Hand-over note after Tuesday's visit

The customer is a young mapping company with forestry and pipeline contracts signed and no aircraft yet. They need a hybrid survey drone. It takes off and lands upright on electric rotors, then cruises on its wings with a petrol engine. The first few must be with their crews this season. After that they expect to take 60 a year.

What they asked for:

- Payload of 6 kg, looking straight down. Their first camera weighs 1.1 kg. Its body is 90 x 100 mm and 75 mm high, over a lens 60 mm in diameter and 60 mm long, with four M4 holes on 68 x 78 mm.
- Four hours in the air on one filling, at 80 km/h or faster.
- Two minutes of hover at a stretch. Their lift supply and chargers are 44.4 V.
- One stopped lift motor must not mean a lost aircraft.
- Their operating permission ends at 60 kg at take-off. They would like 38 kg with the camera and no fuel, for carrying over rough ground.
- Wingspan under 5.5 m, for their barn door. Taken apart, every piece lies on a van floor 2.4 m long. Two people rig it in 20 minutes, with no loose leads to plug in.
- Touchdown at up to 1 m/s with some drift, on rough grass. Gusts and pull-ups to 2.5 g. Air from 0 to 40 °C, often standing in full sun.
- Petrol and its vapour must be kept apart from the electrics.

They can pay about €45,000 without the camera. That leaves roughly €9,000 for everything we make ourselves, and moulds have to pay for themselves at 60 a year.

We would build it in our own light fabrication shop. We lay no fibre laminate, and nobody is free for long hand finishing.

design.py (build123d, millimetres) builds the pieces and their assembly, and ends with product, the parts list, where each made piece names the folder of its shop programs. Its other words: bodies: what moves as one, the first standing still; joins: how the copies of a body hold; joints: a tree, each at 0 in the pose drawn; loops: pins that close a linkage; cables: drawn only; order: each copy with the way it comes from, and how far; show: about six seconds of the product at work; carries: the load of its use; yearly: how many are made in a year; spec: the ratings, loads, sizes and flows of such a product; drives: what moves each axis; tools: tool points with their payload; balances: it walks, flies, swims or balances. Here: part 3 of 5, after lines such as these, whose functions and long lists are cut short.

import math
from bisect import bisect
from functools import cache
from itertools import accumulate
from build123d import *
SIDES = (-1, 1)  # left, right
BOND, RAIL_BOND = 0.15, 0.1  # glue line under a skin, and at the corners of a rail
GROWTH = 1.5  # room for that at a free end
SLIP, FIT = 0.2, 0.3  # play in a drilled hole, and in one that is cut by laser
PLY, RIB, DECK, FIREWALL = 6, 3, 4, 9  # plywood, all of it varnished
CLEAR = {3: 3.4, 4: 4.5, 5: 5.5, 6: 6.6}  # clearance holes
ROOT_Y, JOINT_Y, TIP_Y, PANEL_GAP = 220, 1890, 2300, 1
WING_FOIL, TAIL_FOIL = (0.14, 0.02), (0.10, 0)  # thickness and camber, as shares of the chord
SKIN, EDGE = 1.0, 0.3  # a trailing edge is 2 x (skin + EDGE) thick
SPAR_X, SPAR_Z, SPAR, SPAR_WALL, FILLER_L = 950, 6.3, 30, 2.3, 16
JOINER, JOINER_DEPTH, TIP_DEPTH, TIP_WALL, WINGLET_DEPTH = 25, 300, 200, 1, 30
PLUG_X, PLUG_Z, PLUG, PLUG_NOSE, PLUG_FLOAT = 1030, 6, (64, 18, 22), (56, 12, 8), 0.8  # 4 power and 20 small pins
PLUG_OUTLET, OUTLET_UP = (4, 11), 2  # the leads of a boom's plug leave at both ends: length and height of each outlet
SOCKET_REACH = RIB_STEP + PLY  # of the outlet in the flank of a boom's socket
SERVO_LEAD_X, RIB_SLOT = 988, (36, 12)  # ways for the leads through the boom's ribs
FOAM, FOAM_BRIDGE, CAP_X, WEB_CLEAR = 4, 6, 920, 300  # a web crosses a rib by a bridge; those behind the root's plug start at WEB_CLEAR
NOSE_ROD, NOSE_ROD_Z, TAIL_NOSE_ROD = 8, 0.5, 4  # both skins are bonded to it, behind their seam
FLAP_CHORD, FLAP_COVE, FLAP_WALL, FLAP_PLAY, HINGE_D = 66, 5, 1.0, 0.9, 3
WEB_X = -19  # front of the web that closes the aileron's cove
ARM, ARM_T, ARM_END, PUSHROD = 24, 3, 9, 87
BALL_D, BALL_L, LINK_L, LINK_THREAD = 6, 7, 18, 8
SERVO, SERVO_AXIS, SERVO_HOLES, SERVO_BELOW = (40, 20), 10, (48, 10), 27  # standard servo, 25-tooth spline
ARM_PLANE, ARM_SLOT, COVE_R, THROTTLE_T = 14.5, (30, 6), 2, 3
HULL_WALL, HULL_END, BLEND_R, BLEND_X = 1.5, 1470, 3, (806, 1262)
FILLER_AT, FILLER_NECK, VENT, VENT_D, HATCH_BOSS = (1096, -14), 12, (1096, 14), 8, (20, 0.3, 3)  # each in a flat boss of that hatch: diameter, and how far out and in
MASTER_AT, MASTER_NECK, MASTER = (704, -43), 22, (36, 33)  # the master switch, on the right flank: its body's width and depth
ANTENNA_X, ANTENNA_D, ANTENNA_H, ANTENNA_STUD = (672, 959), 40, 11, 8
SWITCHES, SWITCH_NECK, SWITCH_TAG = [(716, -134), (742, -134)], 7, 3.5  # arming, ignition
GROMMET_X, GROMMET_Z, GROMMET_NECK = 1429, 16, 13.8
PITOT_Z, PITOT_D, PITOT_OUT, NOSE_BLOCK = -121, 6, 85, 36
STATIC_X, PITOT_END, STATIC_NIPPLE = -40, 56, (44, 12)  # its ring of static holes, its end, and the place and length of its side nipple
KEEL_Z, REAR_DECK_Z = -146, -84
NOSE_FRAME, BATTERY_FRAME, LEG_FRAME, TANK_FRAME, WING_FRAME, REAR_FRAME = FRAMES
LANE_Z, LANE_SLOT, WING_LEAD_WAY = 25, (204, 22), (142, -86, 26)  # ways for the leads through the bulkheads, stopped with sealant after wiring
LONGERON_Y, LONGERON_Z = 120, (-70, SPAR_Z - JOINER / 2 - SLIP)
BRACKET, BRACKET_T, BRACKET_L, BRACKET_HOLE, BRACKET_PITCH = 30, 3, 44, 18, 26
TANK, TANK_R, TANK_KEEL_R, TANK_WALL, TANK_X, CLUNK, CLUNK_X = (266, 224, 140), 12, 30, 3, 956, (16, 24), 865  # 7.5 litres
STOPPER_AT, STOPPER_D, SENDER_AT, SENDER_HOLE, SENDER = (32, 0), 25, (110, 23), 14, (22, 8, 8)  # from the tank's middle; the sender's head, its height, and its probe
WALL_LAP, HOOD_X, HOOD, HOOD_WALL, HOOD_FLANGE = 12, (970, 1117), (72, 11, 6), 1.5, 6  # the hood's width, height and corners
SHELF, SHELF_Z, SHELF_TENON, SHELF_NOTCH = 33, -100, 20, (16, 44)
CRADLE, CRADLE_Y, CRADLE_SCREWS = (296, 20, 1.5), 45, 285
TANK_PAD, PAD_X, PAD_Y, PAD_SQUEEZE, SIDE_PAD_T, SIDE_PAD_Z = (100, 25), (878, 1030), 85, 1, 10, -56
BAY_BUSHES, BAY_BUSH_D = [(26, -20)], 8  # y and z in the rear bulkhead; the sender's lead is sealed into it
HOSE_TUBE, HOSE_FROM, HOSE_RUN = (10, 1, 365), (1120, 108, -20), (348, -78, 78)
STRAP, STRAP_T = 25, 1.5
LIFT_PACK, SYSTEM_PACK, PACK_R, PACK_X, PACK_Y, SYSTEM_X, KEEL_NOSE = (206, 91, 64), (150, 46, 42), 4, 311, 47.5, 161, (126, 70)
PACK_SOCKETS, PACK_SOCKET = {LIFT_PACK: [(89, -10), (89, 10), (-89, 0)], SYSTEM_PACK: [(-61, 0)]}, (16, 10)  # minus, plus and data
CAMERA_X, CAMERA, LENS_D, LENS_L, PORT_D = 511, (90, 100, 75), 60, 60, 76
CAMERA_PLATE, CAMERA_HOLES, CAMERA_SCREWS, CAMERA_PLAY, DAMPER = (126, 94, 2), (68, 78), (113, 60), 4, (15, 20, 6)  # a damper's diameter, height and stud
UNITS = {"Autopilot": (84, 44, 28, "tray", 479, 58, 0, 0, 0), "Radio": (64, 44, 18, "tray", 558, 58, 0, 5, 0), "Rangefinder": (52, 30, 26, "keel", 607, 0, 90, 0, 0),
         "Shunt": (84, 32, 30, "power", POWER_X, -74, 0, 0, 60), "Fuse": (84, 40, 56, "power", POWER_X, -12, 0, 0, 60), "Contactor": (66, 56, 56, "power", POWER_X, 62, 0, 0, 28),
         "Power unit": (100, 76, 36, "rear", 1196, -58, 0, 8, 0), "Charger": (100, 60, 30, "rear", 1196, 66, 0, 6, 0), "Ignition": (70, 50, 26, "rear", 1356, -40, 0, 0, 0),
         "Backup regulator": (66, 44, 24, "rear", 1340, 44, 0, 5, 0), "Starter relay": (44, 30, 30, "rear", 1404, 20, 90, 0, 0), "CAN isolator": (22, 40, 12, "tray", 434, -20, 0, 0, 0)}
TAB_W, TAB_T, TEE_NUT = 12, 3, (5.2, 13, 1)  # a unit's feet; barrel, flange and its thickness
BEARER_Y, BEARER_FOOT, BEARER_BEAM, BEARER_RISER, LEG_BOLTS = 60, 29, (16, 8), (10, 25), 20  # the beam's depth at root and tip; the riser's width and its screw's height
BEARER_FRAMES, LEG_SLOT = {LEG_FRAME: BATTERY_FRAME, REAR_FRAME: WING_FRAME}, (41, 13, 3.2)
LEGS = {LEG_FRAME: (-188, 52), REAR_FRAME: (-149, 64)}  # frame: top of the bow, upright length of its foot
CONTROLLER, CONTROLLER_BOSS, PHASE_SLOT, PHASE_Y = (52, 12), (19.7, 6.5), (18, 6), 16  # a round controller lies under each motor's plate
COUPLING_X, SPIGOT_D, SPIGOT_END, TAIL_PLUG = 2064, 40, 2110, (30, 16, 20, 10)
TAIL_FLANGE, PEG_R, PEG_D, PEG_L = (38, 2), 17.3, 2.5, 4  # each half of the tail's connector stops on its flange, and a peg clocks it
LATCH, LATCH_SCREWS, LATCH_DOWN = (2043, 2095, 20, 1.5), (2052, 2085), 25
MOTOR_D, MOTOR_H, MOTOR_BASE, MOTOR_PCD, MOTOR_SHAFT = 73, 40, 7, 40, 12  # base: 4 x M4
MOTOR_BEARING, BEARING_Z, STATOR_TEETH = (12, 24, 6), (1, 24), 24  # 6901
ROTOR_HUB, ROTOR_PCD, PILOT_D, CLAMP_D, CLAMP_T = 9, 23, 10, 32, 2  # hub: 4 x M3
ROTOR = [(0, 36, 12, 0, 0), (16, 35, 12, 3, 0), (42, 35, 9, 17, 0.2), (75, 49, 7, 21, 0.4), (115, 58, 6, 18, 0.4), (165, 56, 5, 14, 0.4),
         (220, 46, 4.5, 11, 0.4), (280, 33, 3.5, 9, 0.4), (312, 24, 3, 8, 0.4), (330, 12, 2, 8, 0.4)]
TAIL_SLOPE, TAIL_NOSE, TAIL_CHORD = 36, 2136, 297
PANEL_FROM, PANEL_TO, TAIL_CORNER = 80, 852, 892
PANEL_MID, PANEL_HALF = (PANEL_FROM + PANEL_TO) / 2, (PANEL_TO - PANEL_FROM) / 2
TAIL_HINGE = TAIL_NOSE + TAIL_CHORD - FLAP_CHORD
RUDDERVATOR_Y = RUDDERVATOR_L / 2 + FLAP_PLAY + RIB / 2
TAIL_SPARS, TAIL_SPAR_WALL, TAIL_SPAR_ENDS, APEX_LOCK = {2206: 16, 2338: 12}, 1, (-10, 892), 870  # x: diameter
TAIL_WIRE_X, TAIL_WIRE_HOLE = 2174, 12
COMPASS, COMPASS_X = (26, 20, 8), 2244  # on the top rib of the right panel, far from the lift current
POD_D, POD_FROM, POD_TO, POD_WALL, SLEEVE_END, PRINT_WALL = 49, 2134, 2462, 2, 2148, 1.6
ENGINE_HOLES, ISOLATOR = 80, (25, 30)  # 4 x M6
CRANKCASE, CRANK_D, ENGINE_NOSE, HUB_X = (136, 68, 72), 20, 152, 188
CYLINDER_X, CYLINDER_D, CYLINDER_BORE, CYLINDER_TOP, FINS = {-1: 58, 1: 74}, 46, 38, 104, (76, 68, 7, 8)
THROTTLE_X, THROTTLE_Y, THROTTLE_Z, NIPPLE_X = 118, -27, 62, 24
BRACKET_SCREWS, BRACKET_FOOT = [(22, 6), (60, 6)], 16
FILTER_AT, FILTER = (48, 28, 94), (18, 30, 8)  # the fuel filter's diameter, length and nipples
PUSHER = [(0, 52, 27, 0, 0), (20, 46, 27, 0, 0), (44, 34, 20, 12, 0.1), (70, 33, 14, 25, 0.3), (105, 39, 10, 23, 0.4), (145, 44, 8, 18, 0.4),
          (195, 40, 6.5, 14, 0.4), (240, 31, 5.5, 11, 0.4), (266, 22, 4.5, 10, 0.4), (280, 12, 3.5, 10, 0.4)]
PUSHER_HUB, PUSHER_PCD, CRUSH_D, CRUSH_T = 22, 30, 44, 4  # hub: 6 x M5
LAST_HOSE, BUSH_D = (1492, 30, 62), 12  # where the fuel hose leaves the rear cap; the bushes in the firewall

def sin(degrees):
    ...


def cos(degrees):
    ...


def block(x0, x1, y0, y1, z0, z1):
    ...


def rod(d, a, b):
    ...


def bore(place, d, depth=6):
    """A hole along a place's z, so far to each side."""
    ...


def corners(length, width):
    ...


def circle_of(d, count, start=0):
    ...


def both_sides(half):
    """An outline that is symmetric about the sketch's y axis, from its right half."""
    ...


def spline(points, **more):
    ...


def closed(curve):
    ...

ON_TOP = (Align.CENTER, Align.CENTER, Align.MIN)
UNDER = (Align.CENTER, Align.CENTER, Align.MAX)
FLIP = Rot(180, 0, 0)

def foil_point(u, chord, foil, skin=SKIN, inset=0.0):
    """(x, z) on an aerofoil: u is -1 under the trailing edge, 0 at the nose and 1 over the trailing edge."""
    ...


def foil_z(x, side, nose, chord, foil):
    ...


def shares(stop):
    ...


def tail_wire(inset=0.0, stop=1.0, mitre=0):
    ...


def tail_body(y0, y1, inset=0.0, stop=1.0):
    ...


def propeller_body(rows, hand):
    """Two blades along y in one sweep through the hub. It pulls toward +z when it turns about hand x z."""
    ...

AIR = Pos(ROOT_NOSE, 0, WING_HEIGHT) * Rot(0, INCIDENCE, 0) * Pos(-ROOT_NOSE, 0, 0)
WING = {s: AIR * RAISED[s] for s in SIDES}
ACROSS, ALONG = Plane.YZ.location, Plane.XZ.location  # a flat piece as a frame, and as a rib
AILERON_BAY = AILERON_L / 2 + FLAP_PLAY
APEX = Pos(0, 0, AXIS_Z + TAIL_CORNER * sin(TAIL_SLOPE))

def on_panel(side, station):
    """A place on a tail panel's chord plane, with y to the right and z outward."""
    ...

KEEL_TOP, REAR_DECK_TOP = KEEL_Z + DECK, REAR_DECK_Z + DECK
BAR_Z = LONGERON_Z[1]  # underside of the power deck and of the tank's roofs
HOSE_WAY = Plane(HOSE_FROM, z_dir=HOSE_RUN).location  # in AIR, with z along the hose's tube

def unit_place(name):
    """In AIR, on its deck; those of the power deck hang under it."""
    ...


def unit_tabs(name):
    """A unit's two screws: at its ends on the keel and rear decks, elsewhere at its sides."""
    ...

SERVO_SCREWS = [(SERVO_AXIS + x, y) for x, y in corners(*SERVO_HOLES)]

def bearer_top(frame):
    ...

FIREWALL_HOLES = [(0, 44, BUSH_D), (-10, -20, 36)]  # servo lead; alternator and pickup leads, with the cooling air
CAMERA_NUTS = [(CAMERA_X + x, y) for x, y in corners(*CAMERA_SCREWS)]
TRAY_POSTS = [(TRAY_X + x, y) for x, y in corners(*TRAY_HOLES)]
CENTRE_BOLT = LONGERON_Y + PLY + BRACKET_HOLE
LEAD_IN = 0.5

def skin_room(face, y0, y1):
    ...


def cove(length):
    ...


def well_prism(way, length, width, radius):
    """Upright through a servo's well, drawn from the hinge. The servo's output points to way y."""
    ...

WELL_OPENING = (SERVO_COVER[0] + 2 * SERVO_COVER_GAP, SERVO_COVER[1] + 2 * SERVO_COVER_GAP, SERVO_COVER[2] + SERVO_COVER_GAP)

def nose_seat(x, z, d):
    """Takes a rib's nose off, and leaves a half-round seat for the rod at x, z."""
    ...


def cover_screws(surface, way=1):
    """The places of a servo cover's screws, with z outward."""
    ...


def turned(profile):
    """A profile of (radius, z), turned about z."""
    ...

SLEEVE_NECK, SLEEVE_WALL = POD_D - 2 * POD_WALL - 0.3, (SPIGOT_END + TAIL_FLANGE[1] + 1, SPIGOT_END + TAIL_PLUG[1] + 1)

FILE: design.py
@cache
def make_tail_sleeve():
    """Bonded into the pod. Its z is x."""
    outer, inner, neck, plug = POD_D / 2, SPIGOT_D / 2, SLEEVE_NECK / 2, TAIL_PLUG[0] / 2
    with BuildPart() as sleeve:
        add(turned([(inner + 1, COUPLING_X), (outer, COUPLING_X), (outer, POD_FROM), (neck, POD_FROM), (neck, SLEEVE_END - LEAD_IN), (neck - LEAD_IN, SLEEVE_END), (inner, SLEEVE_END),
                    (inner, SLEEVE_WALL[1]), (plug, SLEEVE_WALL[1]), (plug, SLEEVE_WALL[0]), (inner, SLEEVE_WALL[0]), (inner, COUPLING_X + 1)]))
        add(rod(CLEAR[4], (0, 0, LATCH_SCREWS[1]), (POD_D, 0, LATCH_SCREWS[1])), mode=Mode.SUBTRACT)
        with Locations((-PEG_R, 0, SLEEVE_WALL[1])):
            Hole(PEG_D / 2, PEG_L + 1)
    return sleeve.part


@cache
def make_tail_latch():
    """A curved strap across the coupling, screwed on both sides of it"""
    z0, z1, width, thick = LATCH
    radius = POD_D / 2
    angle = math.degrees(width / (radius + thick / 2))
    with BuildPart() as strap:
        with BuildSketch(Plane.XZ):
            with Locations((radius, z0)):
                Rectangle(thick, z1 - z0, align=Align.MIN)
        revolve(axis=Axis.Z, revolution_arc=angle / 2)
        mirror(about=Plane.XZ)
        add([rod(CLEAR[4], (0, 0, z), (POD_D, 0, z)) for z in LATCH_SCREWS], mode=Mode.SUBTRACT)
    return strap.part


def pod_body(inset=0.0):
    radius, dome = POD_D / 2 - inset, POD_TO - POD_D / 2
    front = POD_FROM - bool(inset)
    outline = Wire([*Wire.make_polygon([(POD_TO - inset, 0), (front, 0), (front, radius), (dome, radius)], close=False).edges(),
                    Edge.make_three_point_arc((dome, radius), (dome + radius * sin(45), radius * cos(45)), (POD_TO - inset, 0))])
    return Rot(180, 0, 0) * Solid.revolve(Face(outline), 360, Axis.X)


def spar_boss(x, y0, y1, web_from):
    """A boss round a tail spar, with a web to both faces."""
    return [rod(TAIL_SPARS[x] + 4, (x, y0, 0), (x, y1, 0)), block(x - 1, x + 1, web_from, y1, -20, 20)]


@cache
def make_tail_pod():
    """The boom's end, with the root of a tail panel and sockets for its spars."""
    top = PANEL_FROM - BOND
    with BuildPart() as pod:
        add([pod_body(), tail_body(0, top)])
        hollow = pod_body(POD_WALL) + tail_body(2, top + 1, PRINT_WALL, 0.9)
        add(hollow - [b for x in TAIL_SPARS for b in spar_boss(x, -POD_D, top + 2, POD_D / 2 + 4)], mode=Mode.SUBTRACT)
        add([rod(d + 0.3, (x, TAIL_SPAR_ENDS[0] - SLIP, 0), (x, top + 1, 0)) for x, d in TAIL_SPARS.items()], mode=Mode.SUBTRACT)
    return pod.part


APEX_SEAT = 13.5  # the lock screws' heads, from the chord plane


@cache
def make_tail_apex():
    """Joins both panels, with sockets for their spars and a lock screw for each."""
    at = lambda side, station: APEX.inverse() * on_panel(side, station)

    def form(end, **hollow):
        mitres = {s: at(s, TAIL_CORNER) * Rot(s * TAIL_SLOPE / 2, 0, 0) * tail_wire(mitre=TAIL_SLOPE / 2, **hollow) for s in SIDES}
        return Solid.make_loft([at(-1, end) * tail_wire(**hollow), mitres[-1], mitres[1], at(1, end) * tail_wire(**hollow)], ruled=True)

    front, depth = min(TAIL_SPARS), TAIL_SPAR_ENDS[1] - PANEL_TO
    inward = {s: at(s, PANEL_TO) * (FLIP if s > 0 else Location()) for s in SIDES}
    locks = [at(s, APEX_LOCK) * Pos(front, 0, 0) * FLIP for s in SIDES]
    bosses = [*(inward[s] * b for s in SIDES for x in TAIL_SPARS for b in spar_boss(x, -2, depth + 2, -2)), *(place * rod(11, (0, 0, 0), (0, 0, 20)) for place in locks)]
    with BuildPart() as apex:
        add(form(PANEL_TO + GROWTH))
        add(form(PANEL_TO - 1, inset=PRINT_WALL, stop=0.9) - bosses, mode=Mode.SUBTRACT)
        add([inward[s] * rod(d + 0.3, (x, -1, 0), (x, depth + SLIP, 0)) for s in SIDES for x, d in TAIL_SPARS.items()], mode=Mode.SUBTRACT)
        add([place * rod(d, (0, 0, z), (0, 0, 20)) for place in locks for d, z in ((CLEAR[3], 0), (6.5, APEX_SEAT))], mode=Mode.SUBTRACT)
    return apex.part


TAIL_COVE, TAIL_NOSE_X = 4 * RUDDERVATOR_Y - RIB, TAIL_NOSE + SKIN + BOND + TAIL_NOSE_ROD / 2


@cache
def make_tail_skin(face, side=0):
    """The upper one is the same for both panels."""
    with BuildPart() as skin:
        add(tail_body(-PANEL_HALF - 5, PANEL_HALF + 5) & skin_room(face, -PANEL_HALF, PANEL_HALF))
        add(tail_body(-PANEL_HALF - 9, PANEL_HALF + 9, SKIN), mode=Mode.SUBTRACT)
        add(Pos(TAIL_HINGE, 0, 0) * cove(TAIL_COVE), mode=Mode.SUBTRACT)
        if face < 0:
            add([Pos(TAIL_HINGE, a * RUDDERVATOR_Y, 0) * well_prism(-side, *WELL_OPENING) for a in SIDES], mode=Mode.SUBTRACT)
    return skin.part


@cache
def make_tail_rib():
    with BuildPart() as rib:
        with BuildSketch():
            add(Face(closed(spline([(TAIL_NOSE + x, z) for x, z in (foil_point(u, TAIL_CHORD, TAIL_FOIL, inset=SKIN + BOND) for u in shares(0.93))]))))
            for x, d in ((TAIL_WIRE_X, TAIL_WIRE_HOLE), (TAIL_HINGE, HINGE_D + SLIP), *((x, d + FIT) for x, d in TAIL_SPARS.items())):
                with Locations((x, 0)):
                    Circle(d / 2, mode=Mode.SUBTRACT)
            with Locations((sum(TAIL_SPARS) / 2, 0)):
                SlotOverall(90, 12, mode=Mode.SUBTRACT)
            add(nose_seat(TAIL_NOSE_X, 0, TAIL_NOSE_ROD), mode=Mode.SUBTRACT)
        extrude(amount=RIB / 2, both=True)
    return rib.part


@cache
def make_tail_web():
    """Closes a tail panel before a ruddervator"""
    half = foil_z(TAIL_HINGE + WEB_X + RIB, 1, TAIL_NOSE, TAIL_CHORD, TAIL_FOIL) - SKIN - BOND
    with BuildPart() as web:
        with BuildSketch():
            Rectangle(2 * RUDDERVATOR_Y - RIB - FIT, 2 * half)
        extrude(amount=RIB)
    return web.part


@cache
def make_tail_spar(x):
    """The front one is drilled for the apex's lock screw"""
    d, (start, end) = TAIL_SPARS[x], TAIL_SPAR_ENDS
    with BuildPart() as spar:
        with BuildSketch(Plane.XY.offset(start)):
            Circle(d / 2)
            Circle(d / 2 - TAIL_SPAR_WALL, mode=Mode.SUBTRACT)
        extrude(amount=end - start)
        if x == min(TAIL_SPARS):
            add(rod(CLEAR[3], (0, 0, APEX_LOCK), (d, 0, APEX_LOCK)), mode=Mode.SUBTRACT)
    return spar.part


SPAR_PLUG_D, SPAR_PLUG_L = TAIL_SPARS[min(TAIL_SPARS)] - 2 * TAIL_SPAR_WALL - 0.3, 24


@cache
def make_spar_plug():
    """Bonded into a front tail spar, it takes the lock screw's thread"""
    with BuildPart() as plug:
        Cylinder(SPAR_PLUG_D / 2, SPAR_PLUG_L)
        chamfer(plug.edges().filter_by(GeomType.CIRCLE).sort_by(Axis.Z)[0], LEAD_IN)
        add(rod(3, (-SPAR_PLUG_D, 0, 0), (SPAR_PLUG_D, 0, 0)), mode=Mode.SUBTRACT)  # M3
    return plug.part


AILERON_ROD, TAIL_ROD = 2 * AILERON_BAY + 2 * RIB + 4, TAIL_COVE + 2 * RIB + 4


@cache
def make_hinge_rod(length):
    with BuildPart() as hinge:
        Cylinder(HINGE_D / 2, length)
    return hinge.part


# ================================================================ Engine fittings

@cache
def make_crush_plate():
    with BuildPart() as plate:
        with BuildSketch():
            Circle(CRUSH_D / 2)
            Circle(PILOT_D / 2 + SLIP, mode=Mode.SUBTRACT)
            with Locations(*circle_of(PUSHER_PCD, 6, 30)):
                Circle(CLEAR[5] / 2, mode=Mode.SUBTRACT)
        extrude(amount=CRUSH_T)
    return plate.part


def servo_window():
    """Opening and tapped holes for a servo, from its axis."""
    return [Pos(SERVO_AXIS, 0) * Face(Wire.make_rect(SERVO[0] + 0.6, SERVO[1] + 0.4)), *(Pos(x, y) * Face(Wire.make_circle(1.5)) for x, y in SERVO_SCREWS)]


THROTTLE_BRACKET = (THROTTLE_X - PUSHROD - 21, THROTTLE_X - PUSHROD + 41, THROTTLE_Y + ARM_PLANE, CRANKCASE[2] / 2, THROTTLE_Z + 15)  # from x, to x, face y, foot z, top z


@cache
def make_throttle_bracket():
    """Carries the throttle's servo on the crankcase."""
    x0, x1, y, foot, top = THROTTLE_BRACKET
    t = THROTTLE_T
    with BuildPart() as bracket:
        with BuildSketch(Plane.YZ.offset(x0)) as section:
            Polygon((y, foot), (BRACKET_FOOT, foot), (BRACKET_FOOT, foot + t), (y + t, foot + t), (y + t, top), (y, top), align=None)
            fillet(section.vertices().sort_by_distance((y + t, foot + t, 0))[0], t)
            fillet(section.vertices().sort_by_distance((y, foot, 0))[0], 2 * t)
        extrude(amount=x1 - x0)
        with BuildSketch(Plane.XZ.offset(-y - t)):
            with Locations((THROTTLE_X - PUSHROD, THROTTLE_Z)):
                add(servo_window())  # M3
        extrude(amount=t, mode=Mode.SUBTRACT)
        add([bore(Pos(*at, foot), CLEAR[4], 4) for at in BRACKET_SCREWS], mode=Mode.SUBTRACT)
    return bracket.part

# ================================================================ Bought parts

@cache
def make_screw(d, length, button=False):
    """ISO 4762, or ISO 7380 with a button head."""
    head, high, key = {3: (5.7, 1.65, 2), 4: (7.6, 2.2, 2.5), 5: (9.5, 2.75, 3), 6: (10.5, 3.3, 4)}[d] if button else {3: (5.5, 3, 2.5), 4: (7, 4, 3), 5: (8.5, 5, 4), 6: (10, 6, 5)}[d]
    crown = [(head / 2, 0.15 * high), (0.42 * head, 0.55 * high), (0.25 * head, high)] if button else [(head / 2, 0.9 * high), (0.45 * head, high)]
    with BuildPart() as screw:
        add(turned([(0, -length), (0.38 * d, -length), (d / 2, 0.12 * d - length), (d / 2, 0), (head / 2, 0), *crown, (0, high)]))
        with BuildSketch(Plane.XY.offset(high)):
            RegularPolygon(key / 2, 6, major_radius=False)
        extrude(amount=-0.55 * high, mode=Mode.SUBTRACT)
    return screw.part


@cache
def make_tapping_screw(length):
    """Pan head, 2.9, for plastics."""
    with BuildPart() as screw:
        add(turned([(0, -length), (0.3, -length), (1.45, 2.3 - length), (1.45, 0), (2.75, 0), (2.75, 1.4), (1.8, 2.4), (0, 2.4)]))
        with Locations((0, 0, 2.4)):
            for angle in (0, 90):
                Box(3, 0.7, 1.4, rotation=(0, 0, angle), align=UNDER, mode=Mode.SUBTRACT)
    return screw.part


@cache
def make_flanged_nut(barrel, length, flange, thick):
    """A tee nut, M4, with its barrel below z = 0. Its prongs are left off"""
    return turned([(2, -length), (barrel / 2, -length), (barrel / 2, 0), (flange / 2, 0), (flange / 2, thick), (2, thick)])


@cache
def make_nut(d):
    """ISO 10511"""
    flats, hexagon, high = {3: (5.5, 2.4, 4), 5: (8, 4.7, 6.2), 6: (10, 5.2, 7)}[d]
    with BuildPart() as nut:
        with BuildSketch():
            RegularPolygon(flats / 2, 6, major_radius=False)
        extrude(amount=hexagon)
        Cylinder(0.46 * flats, high, align=ON_TOP)
        Hole(d / 2)
    return nut.part


@cache
def make_ring(inside, outside, high, low=0.0):
    """A washer, bearing or insert."""
    with BuildPart() as part:
        with BuildSketch(Plane.XY.offset(low)):
            Circle(outside / 2)
            Circle(inside / 2, mode=Mode.SUBTRACT)
        extrude(amount=high - low)
    return part.part


@cache
def make_pin(d, z0, z1):
    """A dowel, spring pin or threaded rod."""
    with BuildPart() as pin:
        add(rod(d, (0, 0, z0), (0, 0, z1)))
        chamfer(pin.edges().filter_by(GeomType.CIRCLE), d / 10)
    return pin.part


@cache
def make_bobbin(d, length, thread, depth, hexagon=False):
    """A rubber mount or hexagon spacer, tapped at both ends."""
    with BuildPart() as bobbin:
        with BuildSketch():
            RegularPolygon(d / 2, 6, major_radius=False) if hexagon else Circle(d / 2)
        extrude(amount=length)
        add([rod(thread, (0, 0, 0), (0, 0, depth)), rod(thread, (0, 0, length - depth), (0, 0, length))], mode=Mode.SUBTRACT)
    return bobbin.part


@cache
def make_camera_damper():
    """A rubber mount with a stud for the camera."""
    d, length, stud = DAMPER
    return turned([(2, 0), (d / 2, 0), (d / 2, length), (2, length), (2, length + stud), (0, length + stud), (0, stud), (2, stud)])


@cache
def make_motor_base():
    """Base and bearing tube of a lift motor."""
    with BuildPart() as base:
        Cylinder(MOTOR_D / 2 - 1, MOTOR_BASE, align=ON_TOP)
        Cylinder(15, BEARING_Z[1] + MOTOR_BEARING[2], align=ON_TOP)
        Hole(9)
        add([rod(MOTOR_BEARING[1], (0, 0, z0), (0, 0, z1)) for z0, z1 in ((0, BEARING_Z[0] + MOTOR_BEARING[2]), (BEARING_Z[1], MOTOR_H))], mode=Mode.SUBTRACT)
        add([bore(Pos(x, y, 0), 4, MOTOR_BASE) for x, y in circle_of(MOTOR_PCD, 4, 45)], mode=Mode.SUBTRACT)  # M4
        add([bore(Pos(x, y, 0), 10, MOTOR_BASE) for x, y in circle_of(50, 4)], mode=Mode.SUBTRACT)  # cooling air
    return base.part


def star(inner, outer, count, z0, z1):
    """A stator: a ring with wound teeth."""
    with BuildPart() as stator:
        with BuildSketch(Plane.XY.offset(z0)):
            Polygon(*((r * cos(a), r * sin(a)) for k in range(count) for r, share in ((inner + 4, -0.3), (outer, -0.4), (outer, 0.4), (inner + 4, 0.3)) for a in [360 * (k + share) / count]), align=None)
            Circle(inner, mode=Mode.SUBTRACT)
        extrude(amount=z1 - z0)
    return stator.part


@cache
def make_motor_stator():
    return star(15, 31, STATOR_TEETH, 11, 29)


@cache
def make_motor_bell():
    """Bell, magnet ring and shaft of a lift motor, with the rotor's pilot."""
    r, top, shaft = MOTOR_D / 2, MOTOR_H - 4, MOTOR_SHAFT / 2 - 0.02
    with BuildPart() as bell:
        add(turned([(0, 0.5), (shaft, 0.5), (shaft, top - 5.5), (16, top - 5.5), (16, top - 3), (r - 2, top - 3), (r - 2, 28), (31.6, 28), (31.6, 12), (r - 2, 12), (r - 2, MOTOR_BASE + 1),
                    (r, MOTOR_BASE + 1), (r, top - 2), (r - 2, top), (16, top), (15, MOTOR_H), (PILOT_D / 2 - 0.02, MOTOR_H), (PILOT_D / 2 - 0.02, MOTOR_H + 4), (0, MOTOR_H + 4)]))
        add([rod(13, (x, y, top - 4), (x, y, top + 1)) for x, y in circle_of(51, 8, 22.5)], mode=Mode.SUBTRACT)  # cooling air
        add([rod(3, (x, y, MOTOR_H - 8), (x, y, MOTOR_H)) for x, y in circle_of(ROTOR_PCD, 4, 45)], mode=Mode.SUBTRACT)  # M3
    return bell.part


@cache
def make_rotor(hand):
    """26 x 9 inch"""
    with BuildPart() as rotor:
        add(propeller_body(ROTOR, hand))
        add([rod(CLAMP_D + 1, (0, 0, a * ROTOR_HUB / 2), (0, 0, a * 20)) for a in SIDES], mode=Mode.SUBTRACT)
        add([bore(Location(), PILOT_D, 20), *(bore(Pos(x, y, 0), CLEAR[3], 20) for x, y in circle_of(ROTOR_PCD, 4, 45))], mode=Mode.SUBTRACT)
    return rotor.part


@cache
def make_pusher():
    """22 x 12 inch, with a flat hub."""
    with BuildPart() as pusher:
        add(propeller_body(PUSHER, 1) & block(-60, 60, -300, 300, -PUSHER_HUB / 2, PUSHER_HUB / 2))
        add(bore(Location(), PILOT_D, PUSHER_HUB), mode=Mode.SUBTRACT)
        add([bore(Pos(x, y, 0), CLEAR[5], PUSHER_HUB) for x, y in circle_of(PUSHER_PCD, 6, 30)], mode=Mode.SUBTRACT)
    return pusher.part


@cache
def make_controller():
    """The motor's screws hold its aluminium face to the plate, over thermal paste; it warms by about 25 K in a hover of two minutes. Its terminals' boss centres it"""
    with BuildPart() as case:
        Cylinder(CONTROLLER[0] / 2, CONTROLLER[1], align=UNDER)
        Cylinder(CONTROLLER_BOSS[0] / 2, CONTROLLER_BOSS[1], align=ON_TOP)
        chamfer(case.faces().sort_by(Axis.Z)[-1].edges(), LEAD_IN)
        with Locations(*circle_of(MOTOR_PCD, 4, 45)):
            Hole(CLEAR[4] / 2)
    return case.part


@cache
def make_servo():
    """Its z is the output's axis, from the underside of the flange."""
    with BuildPart() as case:
        with Locations((SERVO_AXIS, 0, -SERVO_BELOW)):
            Box(*SERVO, SERVO_BELOW + 10, align=ON_TOP)
        fillet(case.edges().filter_by(Axis.Z), 1.5)
        with BuildSketch():
            with Locations((SERVO_AXIS, 0)):
                Rectangle(SERVO_HOLES[0] + 7, SERVO[1] - 1)
            with Locations(*SERVO_SCREWS):
                Circle(2, mode=Mode.SUBTRACT)
        extrude(amount=2.5)
        Cylinder(6.5, 12, align=ON_TOP)
        add(rod(6.05, (0, 0, 2), (0, 0, 12)), mode=Mode.SUBTRACT)
    return case.part


def lever(hub):
    with BuildPart() as arm:
        with BuildSketch():
            Circle(hub / 2)
            Polygon((0, -hub / 2 + 0.5), (ARM, -ARM_END / 2 + 0.5), (ARM, ARM_END / 2 - 0.5), (0, hub / 2 - 0.5), align=None)
            with Locations((ARM, 0)):
                Circle(ARM_END / 2)
                Circle(1.5, mode=Mode.SUBTRACT)  # M3
        extrude(amount=ARM_T / 2, both=True)
    return arm.part


@cache
def make_servo_arm():
    """A servo's output shaft with its aluminium arm, which lies in z = 0."""
    with BuildPart() as arm:
        add(lever(12))
        add(rod(6, (0, 0, 2.1 - ARM_PLANE), (0, 0, 0)))
    return arm.part


@cache
def make_link_ball():
    with BuildPart() as ball:
        Sphere(BALL_D / 2)
        Cylinder(2.2, BALL_L)
        Hole(1.55)
    return ball.part


@cache
def make_ball_link():
    with BuildPart() as link:
        Cylinder(4, 3.6)
        add(rod(5.5, (3.5, 0, 0), (LINK_L, 0, 0)))
        Sphere(BALL_D / 2 + 0.03, mode=Mode.SUBTRACT)
        add(rod(3, (LINK_L - LINK_THREAD - 2, 0, 0), (LINK_L, 0, 0)), mode=Mode.SUBTRACT)  # M3
    return link.part


@cache
def make_power_connector(socket):
    """Its face is z = 0 and its body lies below. The nose is a D, so that it goes in one way only."""
    length, width, depth = PLUG_NOSE
    play = PLUG_FLOAT * socket
    with BuildPart() as body:
        Box(*PLUG, align=UNDER)
        with BuildSketch() as nose:
            Rectangle(length + 2 * play, width + 2 * play)
            chamfer(nose.vertices().group_by(Axis.X)[0], 3)
        extrude(amount=-depth - play if socket else depth, mode=Mode.SUBTRACT if socket else Mode.ADD)
        if not socket:
            chamfer(body.faces().sort_by(Axis.Z)[-1].edges(), 1)
    return body.part


@cache
def make_boom_connector(socket):
    """Right-angle versions. The socket's leads leave its flank, through a rib; the plug's leave both ends."""
    with BuildPart() as body:
        add(make_power_connector(socket))
        if socket:
            with BuildSketch(Plane.XZ):
                with Locations((0, RIB_SLOT[1] / 2 - PLUG[2])):
                    SlotOverall(*(size - SLIP for size in RIB_SLOT))
            extrude(amount=-SOCKET_REACH)
        else:
            with Locations((0, 0, OUTLET_UP - PLUG[2])):
                Box(PLUG[0] + 2 * PLUG_OUTLET[0], PLUG[1], PLUG_OUTLET[1], align=ON_TOP)
    return body.part


@cache
def make_tail_connector(socket):
    """Its face is z = 0. The socket's flange is at its face and the plug's at its back; the flat on the nose lets it go in one way only."""
    (d, length, nose, depth), (flange, thick), play = TAIL_PLUG, TAIL_FLANGE, FIT * socket
    seat, way = (-thick, -1) if socket else (thick - length, 1)
    with BuildPart() as body:
        Cylinder(d / 2 - 0.05, length, align=UNDER)
        add([rod(flange, (0, 0, seat), (0, 0, seat - way * thick)), rod(PEG_D - 0.1, (-PEG_R, 0, seat), (-PEG_R, 0, seat + way * PEG_L))])
        with BuildSketch():
            Circle(nose / 2 + play)
            with Locations((0.35 * nose + play, 0)):
                Rectangle(nose, 2 * nose, align=(Align.MIN, Align.CENTER), mode=Mode.SUBTRACT)
        extrude(amount=-depth if socket else depth, mode=Mode.SUBTRACT if socket else Mode.ADD)
        if not socket:
            chamfer(body.faces().sort_by(Axis.Z)[-1].edges(), 1)
    return body.part


@cache
def make_compass():
    with BuildPart() as case:
        with BuildSketch():
            RectangleRounded(*COMPASS[:2], 3)
        extrude(amount=COMPASS[2])
    return case.part


STUD_H = 10


@cache
def make_unit(name):
    """A boxed unit with two feet. The rubber boots over its studs are left off"""
    length, width, height, *_, fins, studs = UNITS[name]
    with BuildPart() as unit:
        with BuildSketch():
            RectangleRounded(length, width, width / 2 - 1 if studs else 4)
        extrude(amount=height)
        if fins:
            with Locations((0, 0, height)), GridLocations(0, width / (fins + 1), 1, fins):
                Box(length, 4, 6, align=UNDER, mode=Mode.SUBTRACT)
        if studs:
            add([rod(8, (a * studs / 2, 0, height), (a * studs / 2, 0, height + STUD_H)) for a in SIDES])
        if name == "Rangefinder":  # its lens
            add(rod(20, (0, 0, 1), (0, 0, -6)))
        if name == "Radio":  # its antenna
            add(rod(8, (0, 15, 1), (0, 15, height + 56)))
        if name == "Autopilot":  # its damped inertial cube
            add(block(-19, 19, -19, 19, height, height + 12))
        with BuildSketch():
            SlotCenterPoint((0, 0), unit_tabs(name)[1], TAB_W)
            with Locations(*unit_tabs(name)):
                Circle(CLEAR[4] / 2, mode=Mode.SUBTRACT)
        extrude(amount=TAB_T)
    return unit.part


@cache
def make_pack(size):
    with BuildPart() as pack:
        Box(*size, align=ON_TOP)
        fillet(pack.edges().filter_by(Axis.X), PACK_R)
        with Locations(*((x, y, size[2]) for x, y in PACK_SOCKETS[size])):
            Cylinder(PACK_SOCKET[0] / 2, PACK_SOCKET[1], align=ON_TOP)
    return pack.part


@cache
def make_strap(size):
    """A strap round the keel deck and a battery, drawn across."""
    points, radii = [(size[1] / 2, KEEL_Z), (size[1] / 2, KEEL_TOP + size[2])], [0.5, PACK_R]
    with BuildPart() as strap:
        with BuildSketch() as loop:
            Polygon(*both_sides(points), align=None)
            for point, radius in zip(both_sides(points), [*radii, *reversed(radii)]):
                fillet(loop.vertices().sort_by_distance((*point, 0))[0], radius)
            inside = loop.sketch
            offset(amount=STRAP_T)
            add(inside, mode=Mode.SUBTRACT)
        extrude(amount=STRAP / 2, both=True)
    return strap.part


NIPPLE, NIPPLE_Z, NIPPLE_OUT, BUNG = (4, 2.5), 6, 25, 10  # outside and bore, for the hose of 5; height and reach on the stopper; depth of its neck
PORTS = {"feed": (-7, 20), "fill": (0, TANK[2] - TANK_WALL - 3), "vent": (7, BUNG)}  # y on the stopper, and how far each reaches into the tank


def bung(hole, through, flange):
    """A rubber neck that is squeezed by the tank's wall, with a bead that swells out behind it."""
    r, neck, bead = (share * hole / 2 for share in (1, 1.06, 1.12))
    return turned([(through / 2, -BUNG), (r - 1, -BUNG), (bead, -5), (bead, -TANK_WALL - 0.2), (neck, -TANK_WALL - 0.2), (neck, 0), (r + 2.5, 0), (r + 2.5, flange), (through / 2, flange)])


@cache
def make_tank_stopper():
    """Its three nipples point aft. Inside, the feed has a barb for the clunk's hose, and the fill a dip tube, through which the tank is emptied too"""
    with BuildPart() as stopper:
        add(bung(STOPPER_D, 0, NIPPLE_Z + 4))
        for d, mode in zip(NIPPLE, (Mode.ADD, Mode.SUBTRACT)):
            for y, depth in PORTS.values():
                add([rod(d, (0, y, -depth), (0, y, NIPPLE_Z + d / 2 + 0.2)), rod(d - 0.1, (0, y, NIPPLE_Z), (NIPPLE_OUT, y, NIPPLE_Z))], mode=mode)
    return stopper.part


@cache
def make_sender_grommet():
    return bung(SENDER_HOLE, SENDER[2], 2)


@cache
def make_level_sender():
    """A capacitive probe that ends just over the tank's floor"""
    head, high, probe = SENDER
    end = TANK_WALL + 2 - TANK[2]
    return turned([(0, 0), (probe / 2 - 1, 0), (probe / 2 - 1, end), (probe / 2, end), (probe / 2, 2), (head / 2, 2), (head / 2, 2 + high), (0, 2 + high)])


@cache
def make_clunk():
    """A weighted felt filter at the end of the feed hose, which follows the fuel round the tank's floor"""
    d, length = CLUNK
    return turned([(1.25, 0), (d / 2 - 2, 0), (d / 2, 2), (d / 2, length - 2), (d / 2 - 2, length), (2, length), (2, length + 8), (1.25, length + 8)])


@cache
def make_camera():
    with BuildPart() as camera:
        Box(*CAMERA, align=ON_TOP)
        fillet(camera.edges().filter_by(Axis.Z), 8)
        add(turned([(0, 3 - LENS_L), (LENS_D / 2 - 5, 3 - LENS_L), (LENS_D / 2 - 3, -LENS_L), (LENS_D / 2, -LENS_L), (LENS_D / 2, 0), (0, 0)]))
        add([rod(4, (x, y, 0), (x, y, 8)) for x, y in corners(*CAMERA_HOLES)], mode=Mode.SUBTRACT)  # M4
    return camera.part


@cache
def make_antenna():
    r = ANTENNA_D / 2
    return turned([(0, -8), (ANTENNA_STUD / 2, -8), (ANTENNA_STUD / 2, 0), (r, 0), (r, 3), (r - 3, ANTENNA_H - 3), (r - 9, ANTENNA_H), (0, ANTENNA_H)])


@cache
def make_push_switch():
    shoulder = -HULL_WALL - 0.25
    with BuildPart() as switch:
        add(turned([(0, -14), (5, -14), (5, shoulder), (SWITCH_NECK / 2, shoulder), (SWITCH_NECK / 2, 4), (2.5, 4), (2.5, 8), (0, 8)]))
        add([block(a * SWITCH_TAG - 0.3, a * SWITCH_TAG + 0.3, -1.5, 1.5, -19, -14) for a in SIDES])
    return switch.part


MASTER_POLES = {"coil": (-11, -5), "backup": (0, -5), "battery": (11, 5)}  # where each pole's inlet lies on the switch's back; its outlet is on top


@cache
def make_master_switch():
    """A rotary switch with three poles and a bar knob"""
    (width, depth), shoulder, r = MASTER, -HULL_WALL - 0.5, MASTER_NECK / 2
    with BuildPart() as switch:
        with BuildSketch(Plane.XY.offset(-depth)):
            RectangleRounded(width, width, 3)
        extrude(amount=depth + shoulder - 3)
        add(turned([(0, shoulder - 3), (r + 3, shoulder - 3), (r + 3, shoulder), (r, shoulder), (r, 4), (r - 1, 4), (r - 1, 6), (0, 6)]))
        with BuildSketch(Plane.XY.offset(6)):
            SlotOverall(MASTER_NECK - 3, 6)
        extrude(amount=9)
    return switch.part


@cache
def make_panel_nut(d):
    with BuildPart() as nut:
        with BuildSketch():
            RegularPolygon(d / 2 + 1.5, 6, major_radius=False)
            Circle(d / 2, mode=Mode.SUBTRACT)
        extrude(amount=2)
    return nut.part


FILLER_DEPTH = 20


@cache
def make_filler_valve():
    """Shuts by itself when the filling hose is pulled off"""
    r = FILLER_NECK / 2
    return turned([(1.25, -FILLER_DEPTH), (2, -FILLER_DEPTH), (2, -10), (r, -10), (r, 0), (r + 3, 0), (r + 3, 2), (r, 4), (3, 4), (3, -6), (1.25, -6)])


@cache
def make_grommet():
    return turned([(3.5, -4), (GROMMET_NECK / 2, -4), (GROMMET_NECK / 2, 0), (13, 0), (12, 4), (7, 8), (3.5, 8)])


@cache
def make_bush(hole):
    """A flanged rubber bush that lines a hole for leads."""
    r = hole / 2 - SLIP / 2
    return turned([(r - 1.2, -2.5), (r, -2.5), (r, 0), (r + 1.5, 0), (r + 1, 1), (r - 1.2, 1)])


@cache
def make_pitot():
    """The inner tube takes the total pressure to the end nipple; the jacket round it takes the static pressure from a ring of holes to the side nipple."""
    r, (side, length) = PITOT_D / 2, STATIC_NIPPLE
    with BuildPart() as probe:
        add(turned([(0.8, -PITOT_OUT), (r - 1, -PITOT_OUT), (r, 4 - PITOT_OUT), (r, side + 4), (1.5, side + 4), (1.5, PITOT_END), (0.8, PITOT_END)]))
        add(rod(3, (0, 2, side), (0, length, side)))
        add([make_ring(2.4, PITOT_D - 1.2, side + 2, STATIC_X - 2), rod(1.6, (0, 1.8, side), (0, length, side))], mode=Mode.SUBTRACT)
        add([rod(0.8, (0.6 * x, 0.6 * y, STATIC_X), (2 * x, 2 * y, STATIC_X)) for x, y in circle_of(PITOT_D, 6)], mode=Mode.SUBTRACT)
    return probe.part


CRANK_BEARING, CRANK_BEARING_X = (CRANK_D, 42, 12), (14, 122)  # 6004


@cache
def make_engine():
    """The crankcase, with its mounting lugs."""
    length, width, height = CRANKCASE
    with BuildPart() as engine:
        with BuildSketch(Plane.YZ):
            RectangleRounded(width, height, 12)
        extrude(amount=length)
        with BuildSketch(Plane.YZ):
            for angle in (45, -45):
                SlotCenterToCenter(ENGINE_HOLES / sin(45), 20, rotation=angle)
            with Locations(*corners(ENGINE_HOLES, ENGINE_HOLES)):
                Circle(CLEAR[6] / 2, mode=Mode.SUBTRACT)
        extrude(amount=6)
        add(rod(40, (length, 0, 0), (ENGINE_NOSE + 10, 0, 0)))
        add([rod(CYLINDER_BORE, (x, 0, 0), (x, s * width, 0)) for s, x in CYLINDER_X.items()], mode=Mode.SUBTRACT)
        add([rod(CRANK_D + 1, (10, 0, 0), (HUB_X, 0, 0)), rod(56, (CRANK_BEARING_X[0] + CRANK_BEARING[2], 0, 0), (CRANK_BEARING_X[1], 0, 0))], mode=Mode.SUBTRACT)
        add([rod(CRANK_BEARING[1], (x, 0, 0), (x + CRANK_BEARING[2], 0, 0)) for x in CRANK_BEARING_X], mode=Mode.SUBTRACT)
        add([rod(4, (x, y, height / 2 - 7), (x, y, height / 2)) for x, y in BRACKET_SCREWS], mode=Mode.SUBTRACT)  # M4
    return engine.part


@cache
def make_cylinder():
    """A finned barrel with its head. Its z runs out from the crankshaft."""
    fin_x, fin_z, count, step = FINS
    with BuildPart() as barrel:
        add(rod(CYLINDER_D, (0, 0, CRANKCASE[1] / 2), (0, 0, CYLINDER_TOP)))
        with BuildSketch(*(Plane.XY.offset(CYLINDER_TOP - 2 - k * step) for k in range(count))):
            RectangleRounded(fin_x, fin_z, 18)
        extrude(amount=1.2, both=True)
        add([block(-half, half, a * y - 1.2, a * y + 1.2, CYLINDER_TOP - 2, CYLINDER_TOP + 13) for a in SIDES for y, half in ((13, 35), (20, 33), (27, 28))])
        add(rod(CYLINDER_BORE, (0, 0, 0), (0, 0, CYLINDER_TOP - 8)), mode=Mode.SUBTRACT)
    return barrel.part


@cache
def make_crankshaft():
    """With its webs, and the propeller's hub. Its z is x."""
    r, pilot = CRANK_D / 2 - 0.02, PILOT_D / 2 - 0.02
    first, last = CRANK_BEARING_X[0] + CRANK_BEARING[2] + 0.05, CRANK_BEARING_X[1] - 0.05
    webs = [(r, first), (12, first), *(point for z in (40, 62, 84) for point in ((12, z), (26, z), (26, z + 8), (12, z + 8))), (12, last), (r, last)]
    with BuildPart() as crank:
        add(turned([(0, 12), (r, 12), *webs, (r, HUB_X - 18), (23, HUB_X - 18), (23, HUB_X), (pilot, HUB_X), (pilot, HUB_X + 29), (pilot - 1, HUB_X + 30), (0, HUB_X + 30)]))
        add([rod(5, (x, y, HUB_X - 12), (x, y, HUB_X)) for x, y in circle_of(PUSHER_PCD, 6, 30)], mode=Mode.SUBTRACT)  # M5
    return crank.part


@cache
def make_alternator_stator():
    return star(20, 38, 18, ENGINE_NOSE - 2, ENGINE_NOSE + 10)


@cache
def make_alternator_rotor():
    face = HUB_X - 18
    return turned([(CRANK_D / 2 - 0.02, face - 4), (39, face - 4), (39, ENGINE_NOSE - 1), (43, ENGINE_NOSE - 1), (43, face - 2), (41, face), (CRANK_D / 2 - 0.02, face)])


SILENCER_Y, SILENCER_Z = 74, -62


@cache
def make_silencer():
    """Hangs under a cylinder, whose axis is its y."""
    with BuildPart() as silencer:
        add(rod(44, (-24, 0, SILENCER_Z), (62, 0, SILENCER_Z)))
        fillet(silencer.edges().filter_by(GeomType.CIRCLE), 8)
        add([block(-16, 16, -12, 12, SILENCER_Z, -FINS[1] / 2), rod(16, (32, 0, SILENCER_Z), (44, 0, SILENCER_Z - 36))])
        add(rod(13, (32, 0, SILENCER_Z), (45, 0, SILENCER_Z - 39)), mode=Mode.SUBTRACT)
    return silencer.part


CAP_L, CAP_ELBOW = 34, 26


@cache
def make_plug_cap():
    """A shielded spark plug cap, with its elbow toward the firewall."""
    with BuildPart() as cap:
        Cylinder(10, CAP_L, align=ON_TOP)
        chamfer(cap.faces().sort_by(Axis.Z)[-1].edges(), 2)
        add(rod(12, (0, 0, CAP_L - 10), (-CAP_ELBOW, 0, CAP_L - 10)))
    return cap.part


@cache
def make_carburettor():
    """With its air filter. Its origin is on the throttle's shaft."""
    foot = CRANKCASE[2] / 2 - THROTTLE_Z
    with BuildPart() as body:
        add(turned([(0, foot), (17, foot), (17, foot + 5), (14, foot + 5), (14, 20), (21, 20), (21, 32), (17, 36), (0, 36)]))
        add([block(-13, 13, -20, 20, -12, 12), rod(NIPPLE[0], (12, 0, 0), (NIPPLE_X, 0, 0)), rod(14, (0, -20, 0), (0, -23, 0))])
        add([rod(20, (0, 0, foot), (0, 0, 20)), rod(NIPPLE[1], (0, 0, 0), (NIPPLE_X, 0, 0)), rod(6.05, (0, -24, 0), (0, 16, 0))], mode=Mode.SUBTRACT)
    return body.part


@cache
def make_fuel_filter():
    """Lies along x, on a stay that stands on the crankcase."""
    (d, length, nipple), foot = FILTER, CRANKCASE[2] / 2 - FILTER_AT[2]
    end = length / 2 + nipple
    with BuildPart() as body:
        add(rod(d, (-length / 2, 0, 0), (length / 2, 0, 0)))
        fillet(body.edges().filter_by(GeomType.CIRCLE), 4)
        add([rod(d + 2, (-5, 0, 0), (5, 0, 0)), block(-5, 5, 1 - d / 2, 3 - d / 2, foot, 0), rod(NIPPLE[0], (-end, 0, 0), (end, 0, 0))])
        add(rod(NIPPLE[1], (-end, 0, 0), (end, 0, 0)), mode=Mode.SUBTRACT)
    return body.part


@cache
def make_throttle():
    """Lever, shaft and butterfly; the lever lies in z = 0."""
    with BuildPart() as throttle:
        add(lever(12))
        add([rod(6, (0, 0, 0), (0, 0, THROTTLE_Y - 15)), Pos(0, 0, THROTTLE_Y) * Rot(0, 0, 45) * rod(18.5, (0, -0.5, 0), (0, 0.5, 0))])
    return throttle.part


# ================================================================ Putting it together

AT, BODIES, ORDER, JOINS, JOINTS, LOOPS, DRIVES, CABLES = {}, {"frame": []}, [], [], [], [], [], []
UP, DOWN, AFT, FORE = (0, 0, 1), (0, 0, -1), (1, 0, 0), (-1, 0, 0)
TOWARD = {s: Rot(-90 * s, 0, 0) for s in SIDES}  # z along the span, to that side
HAND = {-1: "left", 1: "right"}
TURNED = {-1: Rot(0, 0, 180), 1: Location()}  # a piece of the right side, used on the left
WASHERS = {5: (5.3, 10, 1), 6: (6.4, 12, 1.6)}  # ISO 7089
SERVO_DRIVE = {"rated": 2.5, "peak": 3.5, "speed": 400}
LIFT_DRIVE = {"rated": 3, "peak": 4.6, "speed": 5400 * 6}  # 50 and 77 A at 0.06 N m/A; a hover takes 2.8 N m at 4400 rpm
ENGINE_DRIVE = {"rated": 6.5, "peak": 7, "speed": 7000 * 6}


def spot(place, point=(0, 0, 0)):
    return [round(v, 3) for v in (place * Pos(point)).position]


def heading(place, way):
    return [round(v, 5) + 0.0 for v in ((place * Pos(way)).position - place.position).normalized()]


def copy_of(name, place, body="frame"):
    AT.setdefault(name, []).append(place)
    BODIES.setdefault(body, []).append(f"{name}-{len(AT[name])}")
    return BODIES[body][-1]


def join(copies, **joins):
    JOINS.extend([copy, other, how] for copy in copies for how, others in joins.items() for other in others)


def put(steps, name, places, way=UP, travel=40, body="frame", seen=None, **joins):
    """Fits a copy at each place, and joins it. It comes from `way` in its own frame, or in the frame `seen`."""
    copies = []
    for place in places if isinstance(places, list) else [places]:
        copies.append(copy_of(name, place, body))
        step = {"from": heading(seen or place, way), "travel": travel} if steps else {}
        if len(copies) > 1 and steps[-1].get("from") in (None, step["from"]):
            steps[-1]["put"].append(copies[-1])
        else:
            steps.append({"put": [copies[-1]], **step})
    join(copies, **joins)
    return copies


def put_along(steps, name, place, moves, turn=None, **joins):
    """Fits one copy by several moves, which are given in AIR, from its place outward."""
    copy = copy_of(name, place)
    steps.append({"put": [copy], "path": [[round(b - a, 3) for a, b in zip(spot(AIR), spot(AIR, move))] for move in moves], **({"turn": turn} if turn else {})})
    join([copy], **joins)


def put_unit(steps, parts, place=None, way=UP, travel=40):
    """The parts of one bought unit, as (name, place, body)."""
    copies = [copy_of(*part) for part in parts]
    steps.append({"put": copies, **({"from": heading(place, way), "travel": travel} if steps else {})})
    return copies


def put_group(steps, name, group, place, way, travel):
    ORDER.append({"group": name, "steps": group})
    steps.append({"put": ["@" + name], **({"from": heading(place, way), "travel": travel} if steps else {})})


def screws(steps, d, length, places, button=False, body="frame"):
    """Without a lock nut, a screw is locked by a nylon patch on its thread, which isn't drawn"""
    return put(steps, f"{'Button screw' if button else 'Screw'} M{d}x{length}", places, UP, length + 2, body)


def nuts(steps, d, places):
    put(steps, f"Nut M{d}", places, UP, 12)


def washed(steps, d, length, places, button=False):
    put(steps, f"Washer M{d}", places, UP, 5)
    screws(steps, d, length, [place * Pos(0, 0, WASHERS[d][2]) for place in places], button)


def tie(steps, name, places, held):
    straps = [copy_of(name, place * ACROSS) for place in places]
    steps.append({"put": straps, "in_place": "tied"})
    join(straps, tie=held)


def hinge(name, on, place, way=UP, throw=None):
    JOINTS.append({"name": name, "type": "hinge", "on": on, "moves": name, "at": spot(place), "axis": heading(place, way), **({"range": [-throw, throw]} if throw else {})})


def fit_tee_nuts(steps, name):
    deck = {"tray": "Avionics tray-1", "keel": "Keel deck-1", "rear": "Rear deck-1", "power": "Power deck-1"}[UNITS[name][3]]
    put(steps, "Tee nut", [AIR * unit_place(name) * Pos(x, y, -DECK) * FLIP for x, y in unit_tabs(name)], UP, 8, press=[deck])


def fit_unit(steps, name, travel=110):
    """A boxed unit on its deck, screwed into tee nuts."""
    place = AIR * unit_place(name)
    put(steps, name, place, UP, travel)
    screws(steps, 4, 8, [place * Pos(x, y, TAB_T) for x, y in unit_tabs(name)])


def units_on(*decks):
    return [name for name, unit in UNITS.items() if unit[3] in decks]


def fit_servo(steps, name, line, way, comes_from):
    """`line` lies on a hinge, with x aft and y along it. The servo's output points to way y. Gives the places of its screws."""
    place = line * Plane((-PUSHROD, -way * ARM_PLANE, 0), AFT, (0, way, 0)).location
    arm = line * Plane((-PUSHROD, 0, 0), DOWN, (0, way, 0)).location
    by = put_unit(steps, [("Servo", place), ("Servo arm", arm, name + " servo")], line, comes_from, 45)
    DRIVES.append({"joint": name, "by": by, **SERVO_DRIVE})
    return [place * Pos(x, y, 2.5) for x, y in SERVO_SCREWS]


def fit_servo_cover(steps, name, line, way, surface, side):
    group = []
    put(group, f"{HAND[side].title()} {surface} servo cover", line)
    put(group, "Tapping screw", fit_servo(group, name, line, way, UP), UP, 15)
    put_group(steps, name + " servo on its cover", group, line, DOWN, 45)
    put(steps, "Tapping screw", [line * place for place in cover_screws(surface, way)], UP, 15)


def fit_pushrod(steps, name, line, way, throw):
    """Arm, pushrod and horn are a parallelogram."""
    ends = [line * Plane((x, way * (ARM_T + BALL_L) / 2, -ARM), (ahead, 0, 0), (0, way, 0)).location for x, ahead in ((-PUSHROD, 1), (0, -1))]
    bodies, group = (name + " servo", name), []
    put(group, "Pushrod", ends[0] * Pos(LINK_L - LINK_THREAD, 0, 0) * Rot(0, -90, 0), body=name + " pushrod")
    put(group, "Nut M3", [end * Pos(LINK_L, 0, 0) * Rot(0, 90, 0) for end in ends], DOWN, LINK_THREAD + 6, name + " pushrod")  # they lock the links at their length
    for end, body in zip(ends, bodies):
        put_unit(group, [("Ball link", end, name + " pushrod"), ("Link ball", end, body)], end, FORE, LINK_THREAD + 2)
    put_group(steps, name + " link", group, ends[0], UP, 12)
    for end, body in zip(ends, bodies):
        screws(steps, 3, 10, end * Pos(0, 0, BALL_L / 2), body=body)
    hinge(name, "frame", line, (0, 1, 0), throw)
    hinge(name + " servo", "frame", line * Pos(-PUSHROD, 0, 0), (0, 1, 0), throw)
    hinge(name + " pushrod", name + " servo", ends[0], (0, 0, way), throw)
    LOOPS.append({"between": [name + " pushrod", name], "at": spot(ends[1]), "axis": heading(line, (0, 1, 0))})


def fit_flap(steps, name, piece, place):
    group = []
    flap = put(group, piece, place, body=name)
    put(group, piece + " horn", place * ALONG, (0, -1, 0), 25, name, glue=flap)
    put_group(steps, name + " with horn", group, place, AFT, 90)


def build_tank_bay(steps, longerons, bulkheads):
    shelves = []
    for a, bulkhead in zip(SIDES, bulkheads):
        place = AIR * Pos(TANK_X, 0, SHELF_Z) * TURNED[a]
        shelves += put(steps, "Tank shelf", place, FORE, 20, glue=[bulkhead])
        put(steps, "Tee nut", [place * Pos(CRADLE_SCREWS / 2, s * CRADLE_Y, PLY) for s in SIDES], UP, 8, press=shelves[-1:])
    put(steps, "Bay bush", [AIR * Pos(WING_FRAME, y, z) * ACROSS * FLIP for y, z in BAY_BUSHES], UP, 8, glue=bulkheads[1:])
    for s, longeron in zip(SIDES, longerons):
        put(steps, "Bay wall", AIR * Pos(0, s * (LONGERON_Y + PLY + RIB / 2), 0) * ALONG, (0, s, 0), 70, seen=AIR, glue=[longeron, *shelves, *bulkheads])
        put(steps, "Tank side pad", AIR * Pos(TANK_X, s * LONGERON_Y, SIDE_PAD_Z) * TOWARD[-s], UP, 20, glue=[longeron])
    for name, x, bulkhead in zip(("Front bay roof", "Rear bay roof"), PAD_X, bulkheads):
        roof = put(steps, name, AIR * Pos(0, 0, BAR_Z), UP, 90, glue=[*longerons, bulkhead])
        put(steps, "Tank pad", [AIR * Pos(x, s * PAD_Y, BAR_Z - FOAM) for s in SIDES], DOWN, 20, glue=roof)
    put(steps, "Bay hood", AIR * Pos(sum(HOOD_X) / 2, 0, BAR_Z + RIB), UP, 90, glue=roof)

def build_skeleton(steps):
    frames = {}
    longerons = put(steps, "Longeron", [AIR * Pos(0, y, 0) * ALONG for y in (-LONGERON_Y, LONGERON_Y + PLY)])
    for x, name, way in ((TANK_FRAME, "Tank frame", DOWN), (LEG_FRAME, "Leg frame", DOWN), (BATTERY_FRAME, "Battery frame", DOWN), (WING_FRAME, "Wing frame", UP), (REAR_FRAME, "Rear frame", UP)):
        frames[x], = put(steps, name, AIR * Pos(x, 0, 0) * ACROSS, way, 20 + (REAR_FRAME - x if way == UP else x - BATTERY_FRAME), glue=longerons)
    for x, name in zip(LEGS, ("Front leg bearer", "Rear leg bearer")):
        for s in SIDES:
            put_along(steps, name, AIR * Pos(0, s * BEARER_Y, 0) * ALONG, [(PLY + 2, 0, 0), (0, 0, -80)], glue=[frames[x], frames[BEARER_FRAMES[x]]])
        washed(steps, 5, 16, [AIR * Pos(x, s * BEARER_Y, bearer_top(x) + BEARER_RISER[1]) * ACROSS * FLIP for s in SIDES])
    keel = put(steps, "Keel deck", AIR * Pos(0, 0, KEEL_Z), FORE, 530, glue=[frames[BATTERY_FRAME], frames[LEG_FRAME]])
    frames[NOSE_FRAME], = put(steps, "Nose frame", AIR * Pos(NOSE_FRAME, 0, 0) * ACROSS, (0, -1, 0), 20, glue=keel)
    deck = put(steps, "Rear deck", AIR * Pos(0, 0, REAR_DECK_Z), AFT, 160, glue=[frames[WING_FRAME], frames[REAR_FRAME]])
    firewall = put(steps, "Firewall", AIR * Pos(HULL_END - FIREWALL, 0, 0) * ACROSS, UP, 20, glue=deck)
    put(steps, "Cable bush", [AIR * Pos(HULL_END - FIREWALL, y, z) * ACROSS * FLIP for y, z, d in FIREWALL_HOLES if d == BUSH_D], UP, 8, glue=firewall)
    studs = [AIR * Pos(HULL_END, y, z) * ACROSS for y, z in corners(ENGINE_HOLES, ENGINE_HOLES)]
    put(steps, "Engine isolator", studs)
    washed(steps, 6, 20, [place * Pos(0, 0, -FIREWALL) * FLIP for place in studs])
    y, z, d = WING_LEAD_WAY
    put(steps, "Wing lead bush", [AIR * Pos(TANK_FRAME, s * y, z) * ACROSS * FLIP for s in SIDES], UP, 8, glue=[frames[TANK_FRAME]])
    put(steps, "Power deck", AIR * Pos(0, 0, BAR_Z), UP, 90, glue=longerons)
    for name in units_on("keel", "rear", "power"):
        fit_tee_nuts(steps, name)
    for name in units_on("keel", "rear"):
        fit_unit(steps, name)
    put(steps, "Hose tube", AIR * HOSE_WAY, UP, HOSE_TUBE[2] + 20, glue=[frames[WING_FRAME], *firewall])
    put(steps, "Tee nut", [AIR * Pos(x, y, KEEL_TOP) for x, y in CAMERA_NUTS], UP, 8, press=keel)
    posts = [AIR * Pos(x, y, KEEL_TOP) for x, y in TRAY_POSTS]
    put(steps, "Tray post", posts, UP, 150)
    screws(steps, 4, 10, [place * Pos(0, 0, -DECK) * FLIP for place in posts])
    for s in SIDES:
        bracket = AIR * Pos(SPAR_X, s * (LONGERON_Y + PLY), SPAR_Z - JOINER / 2) * TURNED[s] * Rot(0, 180, 0)
        put(steps, "Spar bracket", bracket, (0, 1, 0))
        bolts = [bracket * Pos(a * BRACKET_PITCH / 2, 0, BRACKET_HOLE) * TOWARD[1] for a in SIDES]
        washed(steps, 5, 20, [place * Pos(0, 0, -PLY) * FLIP for place in bolts], True)
        nuts(steps, 5, [place * Pos(0, 0, BRACKET_T) for place in bolts])
    put(steps, "Centre spar", AIR * Pos(SPAR_X, 0, SPAR_Z) * ACROSS, (0, 1, 0), 80)
    screws(steps, 6, 40, [AIR * Pos(SPAR_X, s * CENTRE_BOLT, SPAR_Z + JOINER / 2) for s in SIDES])
    nuts(steps, 6, [AIR * Pos(SPAR_X, s * CENTRE_BOLT, SPAR_Z - JOINER / 2 - BRACKET_T) * FLIP for s in SIDES])
    build_tank_bay(steps, longerons, [frames[TANK_FRAME], frames[WING_FRAME]])
    ribs = []
    for s in SIDES:
        ribs += put(steps, "Fairing rib", AIR * Pos(0, s * (ROOT_Y - PLY / 2), 0) * ALONG, (0, s, 0), JOINER_DEPTH + 15, seen=WING[s], glue=["Centre spar-1", frames[WING_FRAME]])
        put(steps, "Power socket", AIR * Pos(PLUG_X, s * ROOT_Y, PLUG_Z) * TOWARD[s], glue=ribs[-1:])
    return frames, firewall, ribs


def fit_camera(steps):
    group, plate = [], AIR * Pos(CAMERA_X, 0, KEEL_Z - CAMERA_PLATE[2])
    feet = [plate * Pos(x, y, CAMERA_PLATE[2]) for x, y in corners(*CAMERA_HOLES)]
    put(group, "Camera", AIR * Pos(CAMERA_X, 0, KEEL_Z + DAMPER[1]))
    put(group, "Camera damper", feet, DOWN, 10)
    put(group, "Camera plate", plate, DOWN, LENS_L)
    screws(group, 4, 6, [place * Pos(0, 0, -CAMERA_PLATE[2]) * FLIP for place in feet])
    put_group(steps, "camera on its plate", group, AIR, DOWN, 170)
    screws(steps, 4, 8, [plate * Pos(x, y, 0) * FLIP for x, y in corners(*CAMERA_SCREWS)])
